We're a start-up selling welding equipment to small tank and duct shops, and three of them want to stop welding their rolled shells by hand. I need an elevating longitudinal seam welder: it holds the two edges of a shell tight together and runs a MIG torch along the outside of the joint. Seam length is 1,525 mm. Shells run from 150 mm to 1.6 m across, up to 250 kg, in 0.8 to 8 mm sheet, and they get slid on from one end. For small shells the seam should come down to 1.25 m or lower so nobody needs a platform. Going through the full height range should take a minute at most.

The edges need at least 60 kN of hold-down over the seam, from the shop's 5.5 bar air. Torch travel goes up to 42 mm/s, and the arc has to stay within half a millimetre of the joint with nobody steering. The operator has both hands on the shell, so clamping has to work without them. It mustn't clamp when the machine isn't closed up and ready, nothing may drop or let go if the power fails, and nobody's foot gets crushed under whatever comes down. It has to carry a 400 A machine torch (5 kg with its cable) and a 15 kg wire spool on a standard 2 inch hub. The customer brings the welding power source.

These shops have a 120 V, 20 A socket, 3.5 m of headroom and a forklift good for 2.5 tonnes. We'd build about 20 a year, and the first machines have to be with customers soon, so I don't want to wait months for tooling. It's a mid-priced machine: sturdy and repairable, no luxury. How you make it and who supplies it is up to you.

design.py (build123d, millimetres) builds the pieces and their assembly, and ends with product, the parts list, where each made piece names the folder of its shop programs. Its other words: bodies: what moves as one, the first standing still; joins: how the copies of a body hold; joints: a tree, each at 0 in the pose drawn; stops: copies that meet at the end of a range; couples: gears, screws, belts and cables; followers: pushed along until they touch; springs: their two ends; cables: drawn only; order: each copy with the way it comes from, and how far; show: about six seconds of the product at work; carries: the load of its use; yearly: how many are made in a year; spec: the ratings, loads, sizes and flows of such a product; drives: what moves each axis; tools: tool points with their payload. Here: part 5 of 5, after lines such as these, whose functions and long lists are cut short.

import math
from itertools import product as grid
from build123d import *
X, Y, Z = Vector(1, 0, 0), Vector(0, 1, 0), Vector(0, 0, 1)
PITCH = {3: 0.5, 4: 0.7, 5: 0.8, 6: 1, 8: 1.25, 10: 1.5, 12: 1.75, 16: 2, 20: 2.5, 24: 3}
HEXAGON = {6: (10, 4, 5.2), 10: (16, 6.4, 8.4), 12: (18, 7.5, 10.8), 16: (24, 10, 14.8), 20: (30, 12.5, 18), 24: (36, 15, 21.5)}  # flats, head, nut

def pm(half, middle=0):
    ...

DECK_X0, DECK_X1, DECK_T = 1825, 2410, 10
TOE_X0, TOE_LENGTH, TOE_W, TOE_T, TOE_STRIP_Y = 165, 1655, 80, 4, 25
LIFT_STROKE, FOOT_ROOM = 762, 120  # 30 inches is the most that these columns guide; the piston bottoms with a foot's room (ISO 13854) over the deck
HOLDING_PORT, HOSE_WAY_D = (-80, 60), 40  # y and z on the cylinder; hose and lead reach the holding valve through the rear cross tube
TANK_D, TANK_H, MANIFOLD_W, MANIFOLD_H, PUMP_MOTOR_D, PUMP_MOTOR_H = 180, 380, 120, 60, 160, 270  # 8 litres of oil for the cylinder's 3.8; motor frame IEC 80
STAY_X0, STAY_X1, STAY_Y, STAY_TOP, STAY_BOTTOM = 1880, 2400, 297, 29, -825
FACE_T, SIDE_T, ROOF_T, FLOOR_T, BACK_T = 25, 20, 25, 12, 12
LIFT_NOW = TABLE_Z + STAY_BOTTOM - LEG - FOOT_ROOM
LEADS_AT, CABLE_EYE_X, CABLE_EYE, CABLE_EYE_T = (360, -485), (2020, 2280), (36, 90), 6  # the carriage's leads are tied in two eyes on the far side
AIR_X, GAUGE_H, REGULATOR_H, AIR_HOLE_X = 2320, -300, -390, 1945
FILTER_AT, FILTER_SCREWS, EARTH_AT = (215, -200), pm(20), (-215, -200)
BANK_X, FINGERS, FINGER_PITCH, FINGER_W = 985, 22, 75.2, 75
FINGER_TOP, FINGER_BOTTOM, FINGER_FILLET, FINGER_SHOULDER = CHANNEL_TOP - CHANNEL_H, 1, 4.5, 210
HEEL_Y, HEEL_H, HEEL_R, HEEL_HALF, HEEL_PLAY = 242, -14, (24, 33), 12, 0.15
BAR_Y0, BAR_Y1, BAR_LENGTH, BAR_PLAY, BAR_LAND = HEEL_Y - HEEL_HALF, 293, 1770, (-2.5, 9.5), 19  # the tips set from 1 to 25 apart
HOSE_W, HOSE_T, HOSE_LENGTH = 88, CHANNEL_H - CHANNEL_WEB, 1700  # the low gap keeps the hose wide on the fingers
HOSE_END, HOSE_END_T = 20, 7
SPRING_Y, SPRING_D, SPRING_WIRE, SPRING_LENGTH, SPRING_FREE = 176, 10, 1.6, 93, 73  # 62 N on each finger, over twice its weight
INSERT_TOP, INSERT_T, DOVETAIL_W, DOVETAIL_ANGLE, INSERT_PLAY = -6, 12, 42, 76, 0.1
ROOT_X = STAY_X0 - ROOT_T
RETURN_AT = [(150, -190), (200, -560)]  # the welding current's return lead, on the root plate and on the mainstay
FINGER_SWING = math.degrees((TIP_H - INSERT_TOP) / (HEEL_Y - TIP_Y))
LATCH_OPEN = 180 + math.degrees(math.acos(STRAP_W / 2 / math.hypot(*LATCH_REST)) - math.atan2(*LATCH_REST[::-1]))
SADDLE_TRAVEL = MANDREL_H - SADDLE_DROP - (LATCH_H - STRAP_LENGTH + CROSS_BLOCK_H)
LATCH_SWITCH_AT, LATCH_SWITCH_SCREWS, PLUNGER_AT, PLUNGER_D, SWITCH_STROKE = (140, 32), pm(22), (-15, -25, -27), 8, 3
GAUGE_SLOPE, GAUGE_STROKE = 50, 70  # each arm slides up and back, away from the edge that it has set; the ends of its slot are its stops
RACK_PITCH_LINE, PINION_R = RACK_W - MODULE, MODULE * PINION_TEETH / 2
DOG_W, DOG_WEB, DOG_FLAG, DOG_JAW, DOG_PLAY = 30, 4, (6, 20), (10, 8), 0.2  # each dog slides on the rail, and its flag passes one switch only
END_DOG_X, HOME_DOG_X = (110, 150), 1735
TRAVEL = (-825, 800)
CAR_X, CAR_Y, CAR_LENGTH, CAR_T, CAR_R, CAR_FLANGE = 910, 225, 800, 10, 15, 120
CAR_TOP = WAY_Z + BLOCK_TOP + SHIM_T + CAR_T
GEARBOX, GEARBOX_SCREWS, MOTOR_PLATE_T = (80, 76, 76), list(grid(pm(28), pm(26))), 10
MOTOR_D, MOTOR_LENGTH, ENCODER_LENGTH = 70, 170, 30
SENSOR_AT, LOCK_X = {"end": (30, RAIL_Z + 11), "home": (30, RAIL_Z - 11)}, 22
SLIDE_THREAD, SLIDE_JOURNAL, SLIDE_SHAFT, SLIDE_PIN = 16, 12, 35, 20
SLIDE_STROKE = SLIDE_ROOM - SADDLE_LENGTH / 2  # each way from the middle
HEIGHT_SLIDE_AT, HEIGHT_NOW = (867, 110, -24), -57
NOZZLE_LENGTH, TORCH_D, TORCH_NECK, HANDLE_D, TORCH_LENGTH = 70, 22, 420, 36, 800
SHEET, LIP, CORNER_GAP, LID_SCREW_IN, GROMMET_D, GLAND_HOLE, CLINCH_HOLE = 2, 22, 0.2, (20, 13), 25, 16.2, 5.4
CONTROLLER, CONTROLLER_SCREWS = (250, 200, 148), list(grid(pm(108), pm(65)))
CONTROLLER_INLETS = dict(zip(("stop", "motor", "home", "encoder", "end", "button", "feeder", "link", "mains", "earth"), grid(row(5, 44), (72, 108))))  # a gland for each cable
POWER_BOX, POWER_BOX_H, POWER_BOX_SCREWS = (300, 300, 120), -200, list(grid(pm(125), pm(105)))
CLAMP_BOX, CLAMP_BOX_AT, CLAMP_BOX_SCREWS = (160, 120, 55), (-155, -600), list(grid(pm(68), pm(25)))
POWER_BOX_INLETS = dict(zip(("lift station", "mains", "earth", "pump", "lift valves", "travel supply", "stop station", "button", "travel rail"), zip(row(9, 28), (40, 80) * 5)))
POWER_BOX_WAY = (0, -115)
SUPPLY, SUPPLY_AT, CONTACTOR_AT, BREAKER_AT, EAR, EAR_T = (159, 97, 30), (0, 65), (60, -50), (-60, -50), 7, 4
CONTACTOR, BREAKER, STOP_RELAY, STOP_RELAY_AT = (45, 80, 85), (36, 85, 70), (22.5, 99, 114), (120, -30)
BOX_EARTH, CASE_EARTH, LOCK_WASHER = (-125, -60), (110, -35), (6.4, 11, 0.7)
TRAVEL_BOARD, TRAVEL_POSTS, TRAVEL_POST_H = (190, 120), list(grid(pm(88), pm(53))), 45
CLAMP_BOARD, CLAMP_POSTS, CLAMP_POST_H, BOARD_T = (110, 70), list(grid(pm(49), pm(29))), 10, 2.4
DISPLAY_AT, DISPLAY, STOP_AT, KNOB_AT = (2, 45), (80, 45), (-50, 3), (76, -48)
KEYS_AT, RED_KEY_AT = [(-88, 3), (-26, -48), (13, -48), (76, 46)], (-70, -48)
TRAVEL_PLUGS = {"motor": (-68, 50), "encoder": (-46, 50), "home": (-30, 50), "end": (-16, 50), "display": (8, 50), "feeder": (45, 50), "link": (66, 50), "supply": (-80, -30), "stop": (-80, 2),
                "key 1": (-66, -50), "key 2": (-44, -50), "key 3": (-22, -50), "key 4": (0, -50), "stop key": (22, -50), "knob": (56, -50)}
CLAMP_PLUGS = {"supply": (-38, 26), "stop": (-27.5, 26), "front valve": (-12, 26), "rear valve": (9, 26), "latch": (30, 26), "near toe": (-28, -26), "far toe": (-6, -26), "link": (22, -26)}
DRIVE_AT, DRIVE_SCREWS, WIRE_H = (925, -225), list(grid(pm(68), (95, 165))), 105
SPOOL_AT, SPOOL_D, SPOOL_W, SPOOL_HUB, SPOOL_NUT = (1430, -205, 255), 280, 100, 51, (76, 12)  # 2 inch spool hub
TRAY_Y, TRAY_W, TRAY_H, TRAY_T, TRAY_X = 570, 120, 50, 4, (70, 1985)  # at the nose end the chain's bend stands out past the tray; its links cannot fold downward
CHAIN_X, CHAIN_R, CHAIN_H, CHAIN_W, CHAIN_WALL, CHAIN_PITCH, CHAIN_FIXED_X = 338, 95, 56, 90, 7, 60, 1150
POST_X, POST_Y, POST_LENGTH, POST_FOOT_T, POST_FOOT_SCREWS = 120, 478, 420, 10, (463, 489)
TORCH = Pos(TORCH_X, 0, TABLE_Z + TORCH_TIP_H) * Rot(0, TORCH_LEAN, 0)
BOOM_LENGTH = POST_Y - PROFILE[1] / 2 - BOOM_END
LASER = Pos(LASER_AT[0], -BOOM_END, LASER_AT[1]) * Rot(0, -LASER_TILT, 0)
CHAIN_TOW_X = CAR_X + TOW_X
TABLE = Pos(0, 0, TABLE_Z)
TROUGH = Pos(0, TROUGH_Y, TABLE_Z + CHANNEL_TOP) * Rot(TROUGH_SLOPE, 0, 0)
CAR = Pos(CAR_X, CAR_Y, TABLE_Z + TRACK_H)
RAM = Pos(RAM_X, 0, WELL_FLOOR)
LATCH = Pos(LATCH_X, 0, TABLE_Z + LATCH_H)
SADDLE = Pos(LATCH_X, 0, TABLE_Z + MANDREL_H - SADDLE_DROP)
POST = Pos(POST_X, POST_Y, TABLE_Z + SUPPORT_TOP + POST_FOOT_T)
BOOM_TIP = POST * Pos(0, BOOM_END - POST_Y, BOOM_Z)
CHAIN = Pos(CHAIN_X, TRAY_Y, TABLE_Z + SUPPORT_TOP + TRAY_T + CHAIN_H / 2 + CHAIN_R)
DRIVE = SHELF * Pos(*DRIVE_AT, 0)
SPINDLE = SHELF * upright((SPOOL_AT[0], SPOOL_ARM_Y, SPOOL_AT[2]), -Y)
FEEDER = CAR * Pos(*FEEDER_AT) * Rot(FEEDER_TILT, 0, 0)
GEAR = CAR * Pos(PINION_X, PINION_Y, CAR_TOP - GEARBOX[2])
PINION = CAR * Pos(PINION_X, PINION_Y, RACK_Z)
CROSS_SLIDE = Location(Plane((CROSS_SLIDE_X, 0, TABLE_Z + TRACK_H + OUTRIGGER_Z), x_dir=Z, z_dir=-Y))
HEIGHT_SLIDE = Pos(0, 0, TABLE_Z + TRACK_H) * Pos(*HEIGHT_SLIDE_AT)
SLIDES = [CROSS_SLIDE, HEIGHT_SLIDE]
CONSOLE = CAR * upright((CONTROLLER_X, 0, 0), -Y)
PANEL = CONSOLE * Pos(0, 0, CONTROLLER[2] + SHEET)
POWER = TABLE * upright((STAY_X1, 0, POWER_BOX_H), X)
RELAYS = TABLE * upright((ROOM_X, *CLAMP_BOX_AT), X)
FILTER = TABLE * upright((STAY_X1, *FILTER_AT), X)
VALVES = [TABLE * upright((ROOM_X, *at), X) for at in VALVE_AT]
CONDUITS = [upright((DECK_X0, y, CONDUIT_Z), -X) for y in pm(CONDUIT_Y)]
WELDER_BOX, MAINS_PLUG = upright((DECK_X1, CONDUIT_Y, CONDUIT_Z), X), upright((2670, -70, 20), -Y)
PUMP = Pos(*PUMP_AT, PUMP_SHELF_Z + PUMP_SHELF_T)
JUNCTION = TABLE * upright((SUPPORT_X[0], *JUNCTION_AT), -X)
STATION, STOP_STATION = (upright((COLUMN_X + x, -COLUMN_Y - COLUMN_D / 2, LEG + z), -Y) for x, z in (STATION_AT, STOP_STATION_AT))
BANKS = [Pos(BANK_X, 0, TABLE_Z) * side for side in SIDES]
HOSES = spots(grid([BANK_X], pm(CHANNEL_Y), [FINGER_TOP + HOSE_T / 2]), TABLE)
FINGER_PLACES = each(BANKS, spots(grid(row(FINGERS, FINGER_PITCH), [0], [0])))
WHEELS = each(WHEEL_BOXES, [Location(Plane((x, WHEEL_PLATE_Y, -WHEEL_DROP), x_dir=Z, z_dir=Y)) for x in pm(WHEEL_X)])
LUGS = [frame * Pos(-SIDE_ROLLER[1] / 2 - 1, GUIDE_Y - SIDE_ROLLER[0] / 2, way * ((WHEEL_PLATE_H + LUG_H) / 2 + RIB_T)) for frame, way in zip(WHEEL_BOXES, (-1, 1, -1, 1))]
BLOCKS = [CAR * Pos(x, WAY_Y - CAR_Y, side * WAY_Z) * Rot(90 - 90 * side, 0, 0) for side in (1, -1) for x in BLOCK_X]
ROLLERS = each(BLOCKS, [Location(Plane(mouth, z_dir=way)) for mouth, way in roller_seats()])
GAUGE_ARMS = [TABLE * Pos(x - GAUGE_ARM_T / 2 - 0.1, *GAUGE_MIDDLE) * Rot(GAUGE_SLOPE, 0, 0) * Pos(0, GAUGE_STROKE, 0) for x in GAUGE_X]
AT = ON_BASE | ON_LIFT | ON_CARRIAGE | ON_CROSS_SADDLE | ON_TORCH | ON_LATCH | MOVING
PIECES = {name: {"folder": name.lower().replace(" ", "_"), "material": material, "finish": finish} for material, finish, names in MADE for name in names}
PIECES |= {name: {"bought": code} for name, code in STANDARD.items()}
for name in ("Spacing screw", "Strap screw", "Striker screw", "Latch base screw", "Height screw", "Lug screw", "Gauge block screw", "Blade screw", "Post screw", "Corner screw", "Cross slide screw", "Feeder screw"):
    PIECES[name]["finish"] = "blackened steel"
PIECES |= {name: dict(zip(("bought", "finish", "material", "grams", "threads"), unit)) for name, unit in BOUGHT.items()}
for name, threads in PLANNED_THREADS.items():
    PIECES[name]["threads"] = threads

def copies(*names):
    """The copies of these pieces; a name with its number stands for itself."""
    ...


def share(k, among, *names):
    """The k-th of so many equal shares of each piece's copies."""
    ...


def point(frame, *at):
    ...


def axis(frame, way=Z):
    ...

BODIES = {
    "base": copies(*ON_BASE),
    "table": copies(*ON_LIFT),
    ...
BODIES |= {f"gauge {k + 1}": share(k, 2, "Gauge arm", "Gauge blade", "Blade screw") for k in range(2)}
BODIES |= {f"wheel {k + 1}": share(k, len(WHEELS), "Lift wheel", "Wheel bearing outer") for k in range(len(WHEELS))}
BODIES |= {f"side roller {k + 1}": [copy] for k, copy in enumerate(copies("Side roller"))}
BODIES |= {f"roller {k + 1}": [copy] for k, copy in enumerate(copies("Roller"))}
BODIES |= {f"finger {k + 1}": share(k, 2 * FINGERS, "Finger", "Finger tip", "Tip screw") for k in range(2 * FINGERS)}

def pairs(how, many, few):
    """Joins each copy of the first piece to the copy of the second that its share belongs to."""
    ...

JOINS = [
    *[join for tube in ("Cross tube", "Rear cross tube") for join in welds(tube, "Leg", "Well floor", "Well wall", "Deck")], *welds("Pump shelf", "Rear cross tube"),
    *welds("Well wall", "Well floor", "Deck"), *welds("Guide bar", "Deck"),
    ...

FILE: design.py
for how, seams in {
    "weld": [("Column", "Leg"), ("Column cap", "Column"), ("Guide bar", "Column"), ("Gusset", "Column"), ("Gusset", "Leg"), ("Wheel rib", "Mainstay side"), ("Wheel rib", "Wheel plate"), ("Roller lug", "Mainstay side"),
             ("Seat bar", "Mainstay side"), ("Seat bar", "Table pipe"), ("Skirt", "Seat bar"), ("Table rib", "Table pipe"), ("Table rib", "Hose channel"), ("Table rib", "Spring strip"),
             ("Track ledge", "Track support"), ("Push lug", "Track support"), ("Track foot", "Track bracket")],
    "press": [("Wheel bearing outer", "Lift wheel"), ("Mandrel stub", "Mandrel"), ("Bar pin", "Locating bar"), ("Latch pin", "Latch lug"), ("Latch stop", "Latch lug"), ("Latch grip", "Latch screw"),
              ("Slide bush", "Slide end"), ("Slide pin", "Lead screw"), ("Clamp post", "Clamp box"), ("Travel post", "Controller case"),
              ("Clamp lid nut", "Clamp box"), ("Power lid nut", "Power box"), ("Panel nut", "Controller case")],
    "glue": [("Toe strip", "Toe carrier"), ("Saddle screw", "Latch saddle")],  # tape, and thread lock
    "snap": [("Clamp grommet", "Clamp box"), ("Power grommet", "Power box"), ("Display", "Controller panel")],
    "clamp": [("Torch barrel", "Torch clamp")],
}.items():
    JOINS += [join for seam in seams for join in pairs(how, *seam)]


# ---------------------------------------------------------------- motion

def joint(kind, name, on, frame, way=Z, span=None, **more):
    return {"name": name, "type": kind, "on": on, "moves": more.pop("moves", name), "at": point(frame, 0, 0, 0), "axis": axis(frame, way), **({"range": list(span)} if span else {}), **more}


def stops(name, span, *meetings):
    return [{"joint": name, "at": at, "between": list(between)} for at, between in zip(span, meetings)]


LIFT_RANGE, CROSS_RANGE, HEIGHT_RANGE = (-LIFT_NOW, LIFT_STROKE - LIFT_NOW), pm(SLIDE_STROKE), pm(SLIDE_STROKE, -HEIGHT_NOW)
SLIDE_RATIO = -PITCH[SLIDE_THREAD] / 360  # mm for a degree of the handwheel
TORCH_UP, LATCH_LOOSE, GAUGE_DOWN = 110 / SLIDE_RATIO, -6 * 360, -GAUGE_STROKE
HOME, WELD_END = HOME_DOG_X - DOG_W / 2 - CAR_X - SENSOR_AT["home"][0], END_DOG_X[1] + DOG_W / 2 - CAR_X - SENSOR_AT["end"][0]  # 1555 of weld between the dogs
FINGER_NAMES = [f"finger {k + 1}" for k in range(len(FINGER_PLACES))]

JOINTS = [
    joint("slide", "lift", "base", RAM, Z, LIFT_RANGE, moves="table"),
    joint("slide", "travel", "table", CAR, X, TRAVEL, moves="carriage"),
    joint("hinge", "pinion", "carriage", PINION),
    joint("hinge", "cross screw", "carriage", AT["Lead screw"][0], Z, [end / SLIDE_RATIO for end in CROSS_RANGE[::-1]], after={"height screw": TORCH_UP}),
    joint("slide", "cross", "carriage", CROSS_SLIDE, Z, CROSS_RANGE, moves="cross saddle"),
    joint("hinge", "height screw", "cross saddle", AT["Lead screw"][1], Z, [end / SLIDE_RATIO for end in HEIGHT_RANGE[::-1]]),
    joint("slide", "height", "cross saddle", HEIGHT_SLIDE, Z, HEIGHT_RANGE, moves="torch"),
    joint("hinge", "feed roll", "carriage", AT["Feed roll"][0]),
    joint("hinge", "spool", "carriage", SPINDLE, holds_by=["Spool spindle-1", "Spool hub-1"]),
    joint("hinge", "latch", "table", LATCH, Y, (0, LATCH_OPEN), after={"latch screw": LATCH_LOOSE}, holds_by="hand"),  # opened with the carriage at home, at the column end
    joint("screw", "latch screw", "latch", SADDLE, Z, (-SADDLE_TRAVEL / PITCH[24] * 360, 0), pitch=PITCH[24]),
    joint("slide", "latch saddle", "latch", SADDLE, Z, (-SADDLE_TRAVEL, 0)),
    joint("slide", "latch switch", "table", AT["Switch plunger"][0], Z, (-SWITCH_STROKE, 0)),
    *[joint("slide", f"gauge {k + 1}", "table", frame, Y, (GAUGE_DOWN, 0), holds_by=[f"Gauge knob-{k + 1}", f"Gauge arm-{k + 1}"]) for k, frame in enumerate(GAUGE_ARMS)],
    # The tips stop on the unloaded insert; the heels leave them free to follow it as the mandrel gives
    *[joint("hinge", name, "table", frame * Pos(0, HEEL_Y, HEEL_H), X, (0, FINGER_SWING), holds_by="load") for name, frame in zip(FINGER_NAMES, FINGER_PLACES)],
    *[joint("hinge", f"wheel {k + 1}", "table", frame) for k, frame in enumerate(AT["Lift wheel"])],
    *[joint("hinge", f"side roller {k + 1}", "table", frame) for k, frame in enumerate(AT["Side roller"])],
    *[joint("hinge", f"roller {k + 1}", "carriage", frame) for k, frame in enumerate(ROLLERS)],  # idlers
]

STOPS = [
    *stops("lift", LIFT_RANGE, *[("Lift rod-1", "Lift cylinder-1")] * 2),
    *stops("travel", TRAVEL, *[(f"Roller block-{k}", f"End stop-{k}") for k in (1, 2)]),
    *stops("cross", CROSS_RANGE, *[("Slide saddle-1", f"Slide end-{k}") for k in (1, 2)]),
    *stops("height", HEIGHT_RANGE, *[("Slide saddle-2", f"Slide end-{k}") for k in (3, 4)]),
    *stops("latch", (0, LATCH_OPEN), ("Latch strap-1", "Latch stop-1"), ("Latch strap-1", "Latch base-1")),
    *stops("latch saddle", (-SADDLE_TRAVEL, 0), ("Latch saddle-1", "Latch block-1"), ("Latch saddle-1", "Mandrel stub-1")),
    *[stop for k in (1, 2) for stop in stops(f"gauge {k}", (GAUGE_DOWN, 0), (f"Gauge arm-{k}", f"Gauge guide-{2 * k}"), (f"Gauge arm-{k}", f"Gauge guide-{2 * k - 1}"))],
    *[{"joint": name, "at": FINGER_SWING, "between": [tip, "Backing insert-1"]} for name, tip in zip(FINGER_NAMES, copies("Finger tip"))],
]

COUPLES = [
    {"follows": "pinion", "drive": "travel", "ratio": -math.degrees(1 / PINION_R), "between": ["Pinion-1", "Rack-1"]},
    {"follows": "cross", "drive": "cross screw", "ratio": SLIDE_RATIO, "between": ["Slide saddle-1", "Lead screw-1"]},
    {"follows": "height", "drive": "height screw", "ratio": SLIDE_RATIO, "between": ["Slide saddle-2", "Lead screw-2"]},
    *[{"follows": wheel.lower().removeprefix("lift ").replace("-", " "), "drive": "lift", "between": [wheel, bar], "friction": True}
      for wheels in ("Lift wheel", "Side roller") for wheel, bar, _ in pairs("", wheels, "Guide bar")],
]

SPRINGS = [{"copy": copy, "from": [name, point(frame, 0, 0, 0)], "to": ["table", point(frame, 0, 0, SPRING_LENGTH)]} for copy, name, frame in zip(copies("Finger spring"), FINGER_NAMES, AT["Finger spring"])]

DRIVES = [
    {"joint": "lift", "by": ["Lift cylinder-1", "Lift rod-1"], "rated": 30000, "peak": 40000, "speed": 15, "brake": True},  # 60 and 80 bar on the 80 bore
    {"joint": "travel", "by": ["Travel gearbox-1", "Gearbox shaft-1"], "rated": 600, "peak": 1200, "speed": 42},  # 12 N m on the pinion
    {"joint": "feed roll", "by": ["Feed housing-1", "Feed roll-1"], "rated": 4, "peak": 8, "speed": 950},  # 20 m of wire a minute
]

SHOW = [
    {"move": {"lift": -250, "travel": HOME, "latch screw": LATCH_LOOSE}, "seconds": 0.9},
    {"move": {"latch": LATCH_OPEN}, "seconds": 0.7},
    {"move": {"latch": 0, "gauge 1": GAUGE_DOWN, "gauge 2": GAUGE_DOWN}, "seconds": 0.7},
    {"move": {"lift": 200, "latch screw": 0}, "seconds": 0.7},
    {"move": dict.fromkeys(FINGER_NAMES[:FINGERS], FINGER_SWING), "seconds": 0.2},
    {"move": {"gauge 1": 0, "gauge 2": 0} | dict.fromkeys(FINGER_NAMES[FINGERS:], FINGER_SWING), "seconds": 0.4},
    {"move": {"travel": WELD_END, "feed roll": 3600, "spool": -600}, "seconds": 2.2, "steady": True},
    {"move": {"height screw": TORCH_UP / 2} | dict.fromkeys(FINGER_NAMES, 0), "seconds": 0.5},
    {"move": {"lift": 0, "travel": 0, "height screw": 0}, "seconds": 0.8},
]


# ---------------------------------------------------------------- order of assembly

def put(way, travel, *names):
    """A step for each name; a tuple of names goes in together."""
    return [{"put": copies(*name) if isinstance(name, tuple) else copies(name), "from": list(way), "travel": travel} for name in names]


def sides(travel, *names, sense=1):
    """Each side's copies come from that side."""
    return [step for name in names for k, way in enumerate((-Y, Y)) for step in put(way * sense, travel, tuple(share(k, 2, name)))]


def fit(*names, travel=80, sense=1):
    """Each copy comes along its own axis."""
    steps = {}
    for name in names:
        for copy in copies(name):
            piece, number = copy.rsplit("-", 1)
            way = tuple(round(n, 6) + 0.0 for n in axis(AT[piece][int(number) - 1], Z * sense))
            steps.setdefault((name, way), []).append(copy)
    return [{"put": together, "from": list(way), "travel": travel} for (_, way), together in steps.items()]


def reach_in(frame, name):
    """Nuts go in by a box's open side, then under the nearer lip."""
    steps = []
    for copy, place in zip(copies(name), AT[name]):
        inward = -math.copysign(LIP + 10, (frame.inverse() * place).position.Y)
        moves = [Vector(axis(place)) * 12, Vector(axis(frame, Y)) * inward, Vector(axis(frame)) * 100]
        steps.append({"put": [copy], "path": [[round(n, 3) + 0.0 for n in move] for move in moves]})
    return steps


def first(*names):
    return [{"put": copies(*names)}]


def group(name, way, travel, *steps, under=0):
    """Builds the steps aside, then brings them in as one; it may pass so far under its place, and rise."""
    move = {"path": [[0, 0, -under], list(way * travel)]} if under else {"from": list(way), "travel": travel}
    return [{"group": name, "steps": [step for part in steps for step in part]}, {"put": ["@" + name], **move}]


def wheel_steps(k):
    out = Vector(axis(WHEELS[k]))
    near, far = [(f"Wheel bearing inner-{n}", f"Wheel bearing outer-{n}") for n in (2 * k + 1, 2 * k + 2)]
    return group(f"wheel {k + 1}", out, 70, first(f"Lift wheel-{k + 1}"), put(-out, 30, near), put(out, 40, f"Wheel spacer-{k + 1}", far))


def bank_steps(k):
    mine = lambda name: tuple(share(k, 2, name))
    return group(f"finger bank {k + 1}", -Z, 150, first(*mine("Locating bar")), put(axis(BANKS[k], X), BAR_LENGTH, *mine("Finger")), put(-Z, 40, mine("Bar pin"), *mine("Finger tip")), put(Z, 40, mine("Tip screw")))


def block_steps(k):
    rollers = [step for n in range(3 * k, 3 * k + 3) for step in put(axis(ROLLERS[n]), 40, (f"Roller stud-{n + 1}", f"Roller-{n + 1}"))]
    return group(f"roller block {k + 1}", Y, 120, first(f"Roller block-{k + 1}"), rollers, fit(f"Block shim-{k + 1}"))


def slide_steps(k, wheel):
    along, back = (Vector(axis(SLIDES[k], way)) for way in (Z, Y))
    saddle, screw, pin, base = (f"{name}-{k + 1}" for name in ("Slide saddle", "Lead screw", "Slide pin", "Slide base"))
    ends = [step for n, way in ((2 * k + 1, -along), (2 * k + 2, along)) for step in group(f"slide end {n}", way, 70, first(f"Slide end-{n}"), put(way, 30, f"Slide bush-{n}"))]
    return first(saddle) + put(-along, 260, screw, tuple(share(k, 2, "Slide rod"))) + ends + put(back, 30, base, tuple(share(k, 2, "Slide end screw"))) + put(along, 50, wheel) + fit(pin, travel=40)


def gauge_steps(k):
    arm, blade, block, knob = (f"Gauge {name}-{k + 1}" for name in ("arm", "blade", "block", "knob"))
    return group(f"gauge {k + 1}", axis(TROUGH), 60, first(block), put(-X, 40, arm, tuple(share(k, 2, "Gauge guide")), knob), put(-Y, 30, blade, tuple(share(k, 2, "Blade screw"))))


TROUGH_UP = Vector(axis(TROUGH))
ORDER = [
    # the base
    *first("Well floor"), *put(Z, 200, "Cross tube", "Rear cross tube", "Well wall"), *sides(200, "Leg"), *put(X, 40, "Pump shelf"), *put(Z, 100, "Deck", "Column", "Column cap"), *sides(100, "Guide bar", sense=-1), *put(Z, 1700, "Gusset"),
    *put(Z, 40, "Toe carrier", "Toe screw", "Toe strip"), *fit("Conduit box", "Welder box"), *put(-Y, 100, ("Lift station", "Lift button"), ("Stop station", "Stop button")), *fit("Station screw", travel=100),
    *put(Z, 200, ("Lift cylinder", "Lift rod"), "Cylinder screw"), *put(Z, 60, "Mains plug"),
    # mainstay and tabletop are welded up, fitted out and lowered between the columns
    *group("table", Z, 1300,
           first("Mainstay face"), sides(100, "Mainstay side"), put(X, 520, "Mainstay roof", "Mainstay floor"), put(X, 40, "Mainstay back"), sides(100, "Wheel rib", "Wheel plate", "Roller lug"), put(-X, 60, "Side bar", "Height block"), put(Y, 100, "Cable eye"),
           put(Z, 60, "Seat bar"), sides(40, "Skirt"), put(Z, 100, "Table pipe"), sides(100, "Table rib", sense=-1), put(-X, 1900, "Spring strip"), put(Z, 200, "Front trough", "Rear trough"), put(-Z, 100, "Hose channel"),
           put(-X, 40, "Nose plate"), put(X, 40, "Tail plate"), put(Y, 100, "Track support", "Push lug"), put(-X, 60, "Track ledge"),
           fit("Wheel stud"), *map(wheel_steps, range(len(WHEELS))), fit("Wheel cap", "Wheel screw", travel=30),
           *[put(axis(AT["Side roller"][k]), 60, (f"Side roller stud-{k + 1}", f"Side roller-{k + 1}")) for k in range(len(LUGS))], fit("Side roller nut", travel=30),
           fit("Gland", "Air gauge", "Air regulator"), put(X, 560, "Air valve", "Valve screw"),
           group("clamp box", X, 560, first("Clamp box"), reach_in(RELAYS, "Clamp lid nut"), fit("Clamp post", sense=-1), fit("Clamp grommet", "Clamp board", "Clamp board screw")), put(X, 560, "Clamp box screw", "Clamp box lid", "Clamp lid screw")),
    *fit("Rod washer", "Rod bolt", travel=200), *put(X, 40, "Door", "Door screw", "Air filter", "Filter screw", "Earth bolt"),
    *group("power box", X, 40, first("Power box"), fit("Power grommet", "Box gland"), reach_in(POWER, "Power lid nut"), reach_in(POWER, "Box gland nut")),
    *fit("Power box screw", "Box earth washer", "Box earth screw", "Valve supply", "Pump contactor", "Main breaker", "Stop relay", "Power unit screw", "Power box lid", "Power lid screw", travel=130),
    *put(X, 250, "Power unit"), *fit("Pump screw", travel=40),
    # clamp, mandrel and latch
    *put(-Z, 100, "Clamp hose", "Hose screw", "Finger spring"), *bank_steps(0), *bank_steps(1), *fit("Bar washer", "Bar screw", "Spacing nut", "Spacing screw"),
    *group("mandrel", -X, 1900, first("Mandrel"), put(X, 60, "Root plate"), put(-Z, 400, "Mandrel web"), put(-X, 120, "Mandrel stub"), put(-X, 1900, "Backing insert"), put(Z, 60, "Insert keeper"), fit("Keeper screw", "Lug screw"), under=20),
    *fit("Anchor washer", "Anchor bolt", "Jack screw", "Return bolt", "Side screw", "Height screw", travel=160),
    *group("latch bracket", -X, 40, first("Latch base"), put(-X, 40, "Latch lug"), put(Y, 110, "Latch stop")), *fit("Latch base screw", travel=130),
    *group("latch", -X, 150, first("Latch screw"), put(Z, 220, "Latch nut", "Latch block", "Latch saddle"), fit("Saddle screw"), put(-Z, 130, "Latch grip"), sides(40, "Latch strap"), fit("Strap screw"),
           put(X, 40, "Latch striker", "Striker screw")),
    *put(-Y, 110, "Latch pin"), *put(Y, 150, ("Latch switch", "Switch plunger")), *fit("Latch switch screw", "Junction box", "Junction screw"),
    *put(TROUGH_UP, 60, "Gauge bar", "Gauge bar screw"), *gauge_steps(0), *gauge_steps(1), *fit("Gauge block screw"),
    # the track
    *group("track", -Y, 200, first("Track"), put(X, 20, "Track cap-2"), put(-X, 20, "Track cap-1"), put(Y, 40, "Track pad", "Rack seat"), fit("Round way", "Way screw", "Rack", "Rack screw"),
           put(-Y, 40, "Limit rail", "Rail screw", "Limit dog"), fit("Dog screw", travel=15), *[group(f"track bracket {k}", Y, 60, first(f"Track bracket-{k}"), put(-Y, 40, f"Track foot-{k}")) for k in (1, 2)], fit("Foot washer", "Foot bolt")),
    *fit("Bracket washer", "Bracket bolt", "Push screw"),
    # the carriage runs on from the track's end
    *group("carriage", -X, 1700, first("Carriage"), *map(block_steps, range(len(BLOCKS))), fit("Block screw", "Proximity switch")), *fit("Lock screw", "End stop", "End stop screw"),
    *group("travel drive", Z, 150, first("Travel gearbox", "Travel motor", "Travel encoder", "Gearbox shaft"), put(-Z, 50, "Pinion"), fit("Pinion screw", "Motor plate", "Gearbox screw")), *fit("Motor plate washer", "Motor plate screw"),
    *fit("Chain tray", "Tray screw", "Tow riser"), *put(Z, 300, ("Chain bed", "Chain loop")), *put(-Y, 120, "Tow arm"), *fit("Tow screw", "Bed screw", "Bed nut", "Loop screw", "Loop nut", travel=60),
    *group("outrigger", -Y, 150, first("Outrigger back"), put(-Y, 40, "Outrigger")), *fit("Outrigger screw"),
    *group("cross slide", X, 60, slide_steps(0, "Handwheel")), *fit("Cross slide screw"),
    *group("height slide", X, 100, slide_steps(1, "Slide knob"), put(Y, 300, "Slide angle"), fit("Height slide screw")), *fit("Angle screw"),
    *group("torch arm", -Y, 200, first("Torch arm"), put(-Y, 40, "Swivel block"), fit("Swivel block screw")), *fit("Torch arm screw"),
    *group("torch holder", -Y, 200, first("Torch bar"), fit("Cable stay"), put(axis(TORCH, -Z), 40, "Torch clamp"), fit("Torch clamp washer", "Torch clamp screw", "Torch knob"), put(-Y, 40, "Swivel plate"), fit("Torch bar screw")), *fit("Swivel washer", "Swivel screw"),
    *put(axis(TORCH), 900, ("Torch nozzle", "Torch barrel", "Torch handle", "Torch sleeve")),
    *group("controller", -Y, 40, first("Controller case"), reach_in(CONSOLE, "Panel nut"), fit("Controller gland"), reach_in(CONSOLE, "Controller gland nut"), fit("Travel post", sense=-1)),
    *fit("Controller screw", "Case earth washer", "Case earth screw", "Travel supply", "Supply screw", "Travel board", "Travel board screw", travel=160),
    *group("panel", -Y, 60, first("Controller panel"), fit("Display", "Emergency stop", "Key", "Stop key", "Setting knob", "Emergency stop nut", "Key nut")), *fit("Panel screw"),
    *put(-Y, 60, "Feeder bracket"), *fit("Feeder bracket screw", travel=40), *put(-Y, 300, ("Feeder control", "Feeder front")), *fit("Feeder screw"),
    *group("shelf", Z, 100, first("Shelf"), put(-Z, 40, "Shelf rib")), *fit("Shelf screw"), *put(Z, 60, ("Feed motor", "Feed housing", "Feed box", "Feed roll")), *fit("Feed screw", "Spool arm", "Spool arm screw"),
    *put(-Y, 60, ("Spool spindle", "Spool hub")), *fit("Spindle bolt"), *put(-Y, 150, ("Spool", "Wire coil"), "Spool nut"),
    # the laser arm
    *group("laser arm", Z, 100, first("Laser post"), put(-Z, 100, "Post foot"), fit("Post screw"), put(Z, POST_LENGTH, ("Slot nut-1", "Slot nut-2"), "Slot nut-5", "Slot nut-6"), put(-Y, 40, "Laser boom"), fit("Boom screw"),
           put(-Y, BOOM_LENGTH, "Slot nut-8", "Slot nut-7", ("Slot nut-3", "Slot nut-4")), put(-X, 60, "Corner angle"), fit("Corner screw", travel=30), put(X, 100, "Laser brace"), fit("Brace screw"), put(-Y, 40, "Laser head", "Head screw"),
           group("laser", -Y, 60, first("Laser mount"), put(Y, 40, "Tilt plate", "Mount screw"), fit("Line laser", sense=-1, travel=150), fit("Laser knob")), fit("Tilt screw")),
    *fit("Post foot screw"),
]


# ---------------------------------------------------------------- cables

def cable(d, finish, bend, *runs):
    """A cable along corners, which are rounded to the bend's radius where there is room. Each run is a body and its corners."""
    bodies, corners = zip(*[(body, Vector(corner)) for body, *some in runs for corner in some])
    legs = [b - a for a, b in zip(corners, corners[1:])]
    ways = [leg.normalized() for leg in legs]
    turns = [0] + [math.tan(math.radians(a.get_angle(b) / 2)) for a, b in zip(ways, ways[1:])] + [0]
    marks = [(bodies[0], corners[0], ways[0])]
    for k in range(1, len(legs)):
        reach = turns[k] * min(bend, *(legs[n].length / (turns[n] + turns[n + 1] + 1e-6) for n in (k - 1, k)))
        middle = corners[k] + (ways[k] - ways[k - 1]) * reach / (2 + 2 * math.hypot(1, turns[k]))
        marks += [(bodies[k], corners[k] - ways[k - 1] * reach, ways[k - 1]), (bodies[k], middle, (ways[k - 1] + ways[k]).normalized()), (bodies[k], corners[k] + ways[k] * reach, ways[k])]
    marks.append((bodies[-1], corners[-1], ways[-1]))
    apart = [marks[0]] + [mark for mark, before in zip(marks[1:-1], marks) if min((mark[1] - other).length for other in (before[1], corners[-1])) > d] + [marks[-1]]
    return {"d": d, "finish": finish, "through": [[body, [round(n, 2) for n in at], [round(n, 4) for n in way]] for body, at, way in apart]}


def on(frame, *points):
    return [point(frame, *at) for at in points]


def plugged(frame, at, level, rise=25):
    """The way down into a board's socket."""
    return on(frame, (*at, level + BOARD_T + rise), (*at, level + BOARD_T))


def to_clamp_board(plug, lane=0, across=0):
    """Through the nearer grommet of the clamp box to a socket."""
    x, y = CLAMP_PLUGS[plug]
    wall, level = math.copysign(CLAMP_BOX[1] / 2, y), CLAMP_BOX[2] / 2 + across
    return on(RELAYS, (lane, 1.7 * wall, level), (lane, 0.85 * wall, level)) + plugged(RELAYS, (x, y), CLAMP_POST_H, 26)


def into_controller(inlet):
    """Down through a gland of the controller."""
    (x, level), top = CONTROLLER_INLETS[inlet], CONTROLLER[1] / 2
    return on(CONSOLE, *[(x, top + up, level) for up in (85, 25, -10, -28)])


def to_travel_board(plug):
    return into_controller(plug) + plugged(CONSOLE, TRAVEL_PLUGS[plug], TRAVEL_POST_H, CONTROLLER_INLETS[plug][1] - TRAVEL_POST_H - BOARD_T)


def to_power_box(inlet, *inside):
    """Up through a gland of the power box, and on to a terminal."""
    (x, level), bottom = POWER_BOX_INLETS[inlet], -POWER_BOX[1] / 2
    return on(POWER, *[(x, bottom + up, level) for up in (-110, -25, 8, 40)], *inside)


def through_chain(lane):
    """Between the far wheels, up behind the track, along the tray and round the chain: the runs on the table and on the carriage."""
    y, bend = TRAY_Y + lane, -CHAIN_R
    climb = [(STAY_X1 + 30, LEADS_AT[0], LEADS_AT[1] + lane), (STAY_X0 - lane, LEADS_AT[0], LEADS_AT[1] + lane), (STAY_X0 - lane, 400, 0), (STAY_X0 - lane, 640, 0), (2044 - lane, 670, 215), (2044 - lane, 670, 760), (1660, y, 750)]
    return [("table", *on(TABLE, *climb), *on(CHAIN, (1150, lane, bend), (bend, lane, bend))), ("carriage", *on(CHAIN, (bend, lane, -bend), (CHAIN_TOW_X - CHAIN_X + 130, lane, -bend)))]


def slack_loop(k, *socket):
    """From the welder box along the floor and up again: the length that the lift's stroke takes."""
    return "base", *on(WELDER_BOX, (*socket, 70), (*socket, 150)), (2590 + 20 * k, 160, 15), (2760 + 20 * k, -110 + 25 * k, 15), (2690 + 20 * k, -170 + 25 * k, 420)


def coil_cord(k, plug):
    """From a conduit box up beside the mainstay to the gland in its side, and on to the clamp board."""
    start, gland, turns = CONDUITS[k] * Pos(0, 52.5, 14), AT["Gland"][k], 14
    high = Vector(point(gland, 0, 0, 50)) - Z * 50
    low = Vector(high.X, high.Y, start.position.Z + 80)
    coil = [low + (high - low) * n / (4 * turns) + (X * 25).rotate(Axis.Z, 90 * n + 180) for n in range(4 * turns + 1)]
    return cable(5, BLACK_CABLE, 40, ("base", start.position, point(start, 0, 30, 0), *coil[:2 * turns]), ("table", *coil[2 * turns:], *on(gland, (0, 0, 60), (0, 0, -60)), *to_clamp_board(plug, 8 * k - 4, -3)))


def toe_lead(k, box_at):
    strip, side = AT["Toe strip"][k] * Pos(TOE_LENGTH - 20, 0, 4.5), math.copysign(1, box_at.position.Y)
    return cable(5, BLACK_CABLE, 60, ("base", *on(strip, (0, 0, 0), (35, 0, 0), (45, -side * 30, 45)), (DECK_X0 - 14, side * 420, 215), *on(box_at, (-side * 70, 20, 14), (-side * 24, 20, 14))))


def panel_leads(at, deep, plug):
    """A red and a black lead from a part of the panel to its socket."""
    (x, y), (u, v), pins = at, TRAVEL_PLUGS[plug], pm(1.25)
    return [cable(2, finish, 15, ("carriage", *on(PANEL, (x + pin, y, -deep), (x + pin, y, -deep - 20)), *plugged(CONSOLE, (u + pin, v), TRAVEL_POST_H))) for pin, finish in zip(pins, ("#c0281e plastic", "black plastic"))]


BLACK_CABLE, GREY_CABLE, BLUE_HOSE, EARTH_WIRE = "black rubber", "#c9ccd2 plastic", "#2f7fd8 plastic", "#9bb52c plastic"
EARTH_TOP = SHEET + LOCK_WASHER[2] + 6
BEHIND_COLUMN = [(2440, -540, 320), (2400, -400, 430), (2440, -385, 800)]
UNDER_BOX = [(2660, -90, 640), (2560, 40, 860)]
RELAY_FOOT, RELAY_SIDE = STOP_RELAY_AT[1] - STOP_RELAY[1] / 2, STOP_RELAY_AT[0] - STOP_RELAY[0] / 2
PUMP_VALVE = PUMP * Pos(MANIFOLD_W / 2 + 25, 0, TANK_H + MANIFOLD_H / 2)

CAR_EDGE = CAR_TOP + 12

# Rails. 120 V, 20 A: plug, cord with earth, main breaker; from there the valve supply, the pump's contactor and, through the chain, the travel supply.
# 24 V, 6 A from the valve supply: stop relay, clamp board, laser and the lift's circuit. 24 V, 6 A from the travel supply: travel board.
# The welding power source gives the feeder control its own 24 V, through the welder box.
# The stop button on the column and the emergency stop on the carriage, by its lead through the chain, lie in series on both channels of the stop relay.
# Its three contacts open the lift's circuit, the rail of the travel bridge and arc relay (travel rail cable, 7.5 A), and the clamp board's valve rail (stop lead).
# Lift motor 0.75 kW, 9 A: up button, contactor, pump cable. Its brake is the holding valve, which passes oil inward and shuts outward;
# the down button feeds its coil and the lowering valve's together, 0.8 A each, by the lift valves' cable.
# Travel motor, 3.8 A rated and 7.5 A peak: the travel board's bridge, motor cable. Encoder, home and end switches, display, keys and knob: travel board inputs, a lead each.
# Feed motor and tachometer: feeder control, two loops; it is started by the travel board's arc relay.
# Toe strips: clamp board inputs. The near leg's two work one bank each, by a three-core cord; the far leg's works the rear bank.
# Air valves: clamp board outputs, 0.13 A a coil. The closing coils are fed through the latch switch; without current both banks stay as they are.
# The link tells the travel board that the latch is tight and both banks are closed. The carriage leaves home only then, and returns there before the banks open.
CABLES = [
    # mains, pump and the stations on the column
    cable(10, BLACK_CABLE, 80, ("base", *on(MAINS_PLUG, (0, 0, 70), (0, 0, 260)), (2640, -385, 20), (2480, -400, 250), (2450, -430, 470), (2450, -540, 490), (2450, -630, 390), (2460, -520, 350), (2480, -400, 560), (2480, -375, 800)),
          ("table", *to_power_box("mains", (BREAKER_AT[0], BREAKER_AT[1] - BREAKER[1] / 2, 50)))),
    cable(10, BLACK_CABLE, 60, ("base", *on(PUMP, *[(PUMP_MOTOR_D / 2 + 20, y, TANK_H + MANIFOLD_H + 95) for y in (40, 100)]), (2660, -150, 200), (2720, -130, 200), (2660, -110, 640)),
          ("table", *to_power_box("pump", (CONTACTOR_AT[0] - CONTACTOR[0] / 2, CONTACTOR_AT[1] - 25, 70)))),
    cable(7, BLACK_CABLE, 250, ("base", *on(STATION, (0, -77.5, 40), (0, -250, 40)), (1880, -570, 560), (1900, -565, 260), (2180, -565, 170), *BEHIND_COLUMN),
          ("table", *to_power_box("lift station", (-112, -100, 108), (CONTACTOR_AT[0] - 10, CONTACTOR_AT[1] - 30, 108), (CONTACTOR_AT[0] - 10, CONTACTOR_AT[1] - 30, SHEET + CONTACTOR[2])))),
    cable(7, BLACK_CABLE, 200, ("base", *on(STOP_STATION, (0, -40, 35), (-50, -350, 35)), (2150, -570, 500), (2130, -570, 170), (2290, -570, 170), (2270, -575, 480), (2150, -585, 400), (2200, -585, 160), *BEHIND_COLUMN),
          ("table", *to_power_box("stop station", (STOP_RELAY_AT[0], -105, 60), (STOP_RELAY_AT[0], RELAY_FOOT, 60)))),
    cable(6, BLACK_CABLE, 60, ("base", *on(PUMP_VALVE, (8, 18, 0), (8, 120, 0)), (2640, -125, 230), (2700, -110, 230), (2640, -100, 640)), ("table", *to_power_box("lift valves", (CONTACTOR_AT[0] - CONTACTOR[0] / 2, CONTACTOR_AT[1] - 30, 40)))),
    cable(6, BLACK_CABLE, 40, ("base", *on(PUMP_VALVE, (-8, 18, 0), (-8, 110, 0)), *on(RAM, (435, -145, HOLDING_PORT[1]), (290, HOLDING_PORT[0] - 12, HOLDING_PORT[1]), (90, HOLDING_PORT[0] - 12, HOLDING_PORT[1]), (60, HOLDING_PORT[0] - 50, HOLDING_PORT[1]), (18, HOLDING_PORT[0] - 50, HOLDING_PORT[1])))),
    cable(14, BLACK_CABLE, 70, ("base", *on(PUMP, *[(40, y, TANK_H + MANIFOLD_H / 2) for y in (MANIFOLD_W / 2, 110)]), *on(RAM, (400, -145, HOLDING_PORT[1]), (330, *HOLDING_PORT), (30, *HOLDING_PORT)))),
    # in the power box
    cable(5, BLACK_CABLE, 30, ("table", *on(POWER, (BREAKER_AT[0], BREAKER_AT[1] + BREAKER[1] / 2, 20), (BREAKER_AT[0], SUPPLY_AT[1] - SUPPLY[1] / 2, 20)))),
    cable(6, BLACK_CABLE, 30, ("table", *on(POWER, (BREAKER_AT[0] + BREAKER[0] / 2, -35, 45), (CONTACTOR_AT[0] - CONTACTOR[0] / 2, -35, 45)))),
    cable(4, "black plastic", 15, ("table", *on(POWER, (SUPPLY[0] / 2, 45, 20), (STOP_RELAY_AT[0], 45, 20), (STOP_RELAY_AT[0], RELAY_FOOT + STOP_RELAY[1], 20)))),
    cable(4, "black plastic", 15, ("table", *on(POWER, (RELAY_SIDE, -20, 50), (CONTACTOR_AT[0] + CONTACTOR[0] / 2, -20, 50)))),
    cable(4, EARTH_WIRE, 15, ("table", *on(POWER, (BREAKER_AT[0] - BREAKER[0] / 2, BOX_EARTH[1], 30), (*BOX_EARTH, 30), (*BOX_EARTH, EARTH_TOP)))),
    # the clamp's wiring
    cable(6, BLACK_CABLE, 60, ("table", *on(POWER, (-4, SUPPLY_AT[1] - SUPPLY[1] / 2, 25), (-4, POWER_BOX_WAY[1], 25), (-4, POWER_BOX_WAY[1], -80)), (2280, -170, 1000), *to_clamp_board("supply", -5))),
    cable(4, BLACK_CABLE, 60, ("table", *on(POWER, (RELAY_SIDE, 3, 25), (4, 3, 25), (4, POWER_BOX_WAY[1], 25), (4, POWER_BOX_WAY[1], -80)), (2280, -160, 1005), *to_clamp_board("stop", -4.5, 5.5))),
    *[cable(4, BLACK_CABLE, 40, ("table", *on(valve, (0, 80, 20), (0, 125, 20)), *to_clamp_board(plug, 1, across))) for valve, plug, across in zip(VALVES, ("rear valve", "front valve"), (-5, 5))],
    coil_cord(0, "near toe"), coil_cord(1, "far toe"), *[toe_lead(k, CONDUITS[k // 2]) for k in range(3)],
    cable(12, GREY_CABLE, 120, ("table", *on(AT["Latch switch"][0], (-15, 60, 0), (-15, 220, -15)), *on(JUNCTION, (0, -130, 30), (0, -52.5, 14)))),
    cable(5, BLACK_CABLE, 50, ("table", *on(JUNCTION, (-24, 0, 14), (-90, 0, 14)), *on(TABLE, (240, 590, 110), (320, 345, 35), (2380, 345, 35), (2380, 380, GAUGE_H)), *on(AT["Gland"][2], (0, 0, 80), (0, 0, -70)),
                               (1990, 100, 980), *to_clamp_board("latch", 6))),
    cable(4, BLACK_CABLE, 50, ("table", *on(BOOM_TIP * LASER, (4, 0, 70), (4, 0, 110)), *on(BOOM_TIP, (30, 90, 70), (-46, 190, 30), (-46, 440, -10)), *on(POST, (-52, 0, 20), (-52, 10, -190)), *on(JUNCTION, (0, 200, 14), (0, 52.5, 14)))),
    # air: filter, regulator, valves, hoses
    cable(8, BLUE_HOSE, 60, ("table", *on(FILTER, (0, 22, 0), (0, 22, -70)), *on(AT["Air regulator"][0], (0, 0, -110), (0, 0, -SIDE_T)))),
    cable(4, BLUE_HOSE, 40, ("table", *on(AT["Air regulator"][0], (0, 0, -SIDE_T), (0, 0, -70)), *on(AT["Air gauge"][0], (0, 0, -70), (0, 0, -SIDE_T)))),
    *[cable(8, BLUE_HOSE, 60, ("table", *on(AT["Air regulator"][0], (0, 0, -SIDE_T), (0, 0, -90)), (2020, -170, 960), *on(valve, (0, -15, 100), (0, 0, 60), (0, 0, 25)))) for valve in VALVES],
    *[cable(8, BLUE_HOSE, 26, ("table", *on(valve, (0, -35, 12), (0, -85, 12), (0, -85, 75)), *on(TABLE, (AIR_HOLE_X + 30, hose.position.Y, -250), (AIR_HOLE_X, hose.position.Y, -80), (AIR_HOLE_X, hose.position.Y, FINGER_TOP + 9)),
                               point(hose, HOSE_LENGTH / 2 + HOSE_END, 0, 0))) for valve, hose in zip(VALVES, HOSES[::-1])],
    # through the chain: link, earth, mains, travel rail, emergency stop, welding current, gas and the feeder's cable
    cable(6, BLACK_CABLE, CHAIN_R, ("table", *to_clamp_board("link", 0, 4)[::-1], (2000, 120, 700), *on(AT["Gland"][3], (0, 0, -110), (0, 0, 60)), (2470, 360, 990)), *through_chain(-34),
          ("carriage", *on(CAR, (360, 90, CAR_EDGE), (500, -40, CAR_EDGE)), *to_travel_board("link"))),
    cable(4, EARTH_WIRE, CHAIN_R, ("table", *to_power_box("earth", (-95, -100, 30), (*BOX_EARTH, 35), (*BOX_EARTH, EARTH_TOP))[::-1], (2490, 300, 870)), *through_chain(-28),
          ("carriage", *on(CAR, (370, 95, CAR_EDGE), (540, -45, CAR_EDGE)), *into_controller("earth"), *on(CONSOLE, (112, 35, 85), (*CASE_EARTH, 50), (*CASE_EARTH, EARTH_TOP)))),
    cable(8, BLACK_CABLE, CHAIN_R, ("table", *to_power_box("travel supply", (15, -70, 95), (5, -18, 60), (BREAKER_AT[0] + BREAKER[0] / 2, -18, 60))[::-1], (2500, 300, 880)), *through_chain(-21),
          ("carriage", *on(CAR, (380, 100, CAR_EDGE), (550, -25, CAR_EDGE)), *into_controller("mains"), *on(CONSOLE, (112, 45, 65), (112, 20, 17), (SUPPLY[0] / 2, 15, 17)))),
    cable(7, BLACK_CABLE, CHAIN_R, ("table", *to_power_box("travel rail", (POWER_BOX_INLETS["travel rail"][0] + 4, RELAY_FOOT, 40))[::-1], (2500, 300, 865)), *through_chain(-12.5),
          ("carriage", *on(CAR, (340, 80, CAR_EDGE), (410, -20, CAR_EDGE)), *to_travel_board("stop"))),
    cable(4, BLACK_CABLE, CHAIN_R, ("table", *to_power_box("button", (STOP_RELAY_AT[0], -100, 85), (STOP_RELAY_AT[0], RELAY_FOOT, 85))[::-1], (2510, 300, 895)), *through_chain(23),
          ("carriage", *on(CAR, (410, 105, CAR_EDGE), (490, -50, CAR_EDGE)), *into_controller("button"), point(CONSOLE, -20, 30, 95), *on(PANEL, (*STOP_AT, -55), (*STOP_AT, -30)))),
    cable(16, BLACK_CABLE, CHAIN_R, slack_loop(0, -30, 0), ("table", *UNDER_BOX, (2540, 300, 900)), *through_chain(0),
          ("carriage", *on(CAR, (400, 80, CAR_EDGE + 25), (640, 0, CAR_EDGE + 20)), *on(DRIVE, (-125, 130, 70), (-125, 13, WIRE_H)))),
    cable(10, BLUE_HOSE, CHAIN_R, slack_loop(1, 0, 0), ("table", *UNDER_BOX, (2560, 300, 915)), *through_chain(14.5),
          ("carriage", *on(CAR, (330, 130, CAR_EDGE + 75), (380, 20, CAR_EDGE + 10), (640, -15, CAR_EDGE + 5)), *on(DRIVE, (-142, 110, 60), (-142, 13, WIRE_H)))),
    cable(10, BLACK_CABLE, CHAIN_R, slack_loop(2, 20, 15), ("table", *UNDER_BOX, (2580, 300, 930)), *through_chain(31.5),
          ("carriage", *on(CAR, (420, 110, CAR_EDGE + 10), (670, -50, CAR_EDGE)), *on(FEEDER, (20, 110, -70), (30, 0, -70)))),
    # the work's return: root plate to mainstay, earth bolt to the welder box
    cable(16, BLACK_CABLE, 120, ("table", *on(TABLE, (ROOT_X - HEXAGON[12][1], *RETURN_AT[0]), (ROOT_X - 60, 190, -190), (ROOT_X - 50, 260, -260), (ROOT_X - 50, 260, -450), (ROOT_X - 60, 250, -560), (STAY_X0 - HEXAGON[12][1], *RETURN_AT[1])))),
    cable(16, BLACK_CABLE, 100, ("table", *on(TABLE, (STAY_X1 + HEXAGON[12][1], *EARTH_AT), (STAY_X1 + 170, *EARTH_AT)), UNDER_BOX[0]), ("base", *slack_loop(3, 42, -15)[:0:-1])),
    # on the carriage
    cable(7, BLACK_CABLE, 40, ("carriage", *on(GEAR, (-195, 0, GEARBOX[2] / 2 + MOTOR_D / 2), (-195, 0, GEARBOX[2] + 35)), *on(CAR, (50, -12, CAR_EDGE + 15), (380, -40, CAR_TOP)), *to_travel_board("motor"))),
    cable(5, BLACK_CABLE, 40, ("carriage", *on(AT["Travel encoder"][0], (0, 0, ENCODER_LENGTH), (0, 0, ENCODER_LENGTH + 30)), *on(CAR, (-25, 130, CAR_EDGE + 10), (20, -20, CAR_EDGE), (400, -30, CAR_TOP)), *to_travel_board("encoder"))),
    *[cable(4, BLACK_CABLE, 30, ("carriage", *on(CAR, (x + 7.5, -38, z), (x + 40, -38, z), (x + 50, -25, CAR_TOP - 15), (400, -40, CAR_TOP - 15)), *to_travel_board(plug))) for plug, (x, z) in SENSOR_AT.items()],
    cable(5, BLACK_CABLE, 40, ("carriage", *on(FEEDER, (20, 0, -30), (20, 70, -30)), *on(CAR, (675, -80, 185)), *to_travel_board("feeder"))),
    cable(5, "#c0281e plastic", 20, ("carriage", *on(CONSOLE, (-SUPPLY[0] / 2, -30, 17), (-113, -30, 17), (-113, -30, 72)), *plugged(CONSOLE, TRAVEL_PLUGS["supply"], TRAVEL_POST_H))),
    *panel_leads(DISPLAY_AT, 18, "display"),
    *[lead for at, plug in ((RED_KEY_AT, "stop key"), (KNOB_AT, "knob"), *[(at, f"key {k + 1}") for k, at in enumerate(KEYS_AT)]) for lead in panel_leads(at, 30, plug)],
    *[cable(10, BLACK_CABLE, 110, ("carriage", *on(DRIVE, (x, 245, WIRE_H + 170), (x, 245, high), (x - 170, 235, high), (-270 + x / 2, 190, 10)), *on(FEEDER, (60 + x / 2, 120, -130), (60 + x / 2, 0, -130)))) for x, high in ((-45, 400), (10, 440))],
    cable(30, BLACK_CABLE, 130, ("carriage", *on(DRIVE, (-150, 0, WIRE_H), (-360, 0, WIRE_H))), ("torch", *on(TORCH, (60, 0, TORCH_LENGTH + 300), (-100, 0, TORCH_LENGTH + 170), (0, 0, TORCH_LENGTH)))),
    cable(1.2, "steel", 100, ("carriage", point(SPINDLE, 0, 18 - SPOOL_D / 2, 15 + SPOOL_W / 2), *on(DRIVE, (200, 0, WIRE_H), (120, 0, WIRE_H)))),
]

product = {
    "name": "Elevating longitudinal seam welder",
    "yearly": 20,
    "pieces": PIECES,
    "bodies": BODIES,
    "joins": JOINS,
    "joints": JOINTS,
    "stops": STOPS,
    "couples": COUPLES,
    "followers": [{"joint": "latch saddle", "between": ["Latch saddle-1", "Latch screw-1"], "toward": -1}, {"joint": "latch switch", "between": ["Switch plunger-1", "Latch striker-1"], "toward": -1}],
    "springs": SPRINGS,
    "drives": DRIVES,
    "tools": [{"on": "Torch nozzle-1", "at": point(TORCH, 0, 0, 0), "payload_kg": 5}, {"on": "Backing insert-1", "at": point(TABLE, BANK_X, 0, INSERT_TOP), "payload_kg": 250}],
    "cables": CABLES,
    "order": ORDER,
    "show": SHOW,
    "carries": [{"on": ["Mandrel-1"], "newtons": 2500}],  # the shell
    "spec": {
        "grams": 2170000,
        "volts": 120,
        "watts": 1500,
        "loads": [{"on": "Finger tip-11", "newtons": 1810, "way": [0, 0, 1]},
                  {"on": "Latch saddle-1", "newtons": 26000, "way": [0, 0, -1]},
                  {"on": "Backing insert-1", "newtons": 79000, "way": [0, 0, -1]}],
        "work": [{"drive": "lift", "by": "fluid", "out": "lift", "travel": LIFT_STROKE, "newtons": 2500, "rated": DRIVES[0]["rated"]},
                 {"drive": "travel", "by": "motor", "out": "travel", "travel": TRAVEL[1] - TRAVEL[0], "newtons": 100, "rated": DRIVES[1]["rated"]}],
    },
}
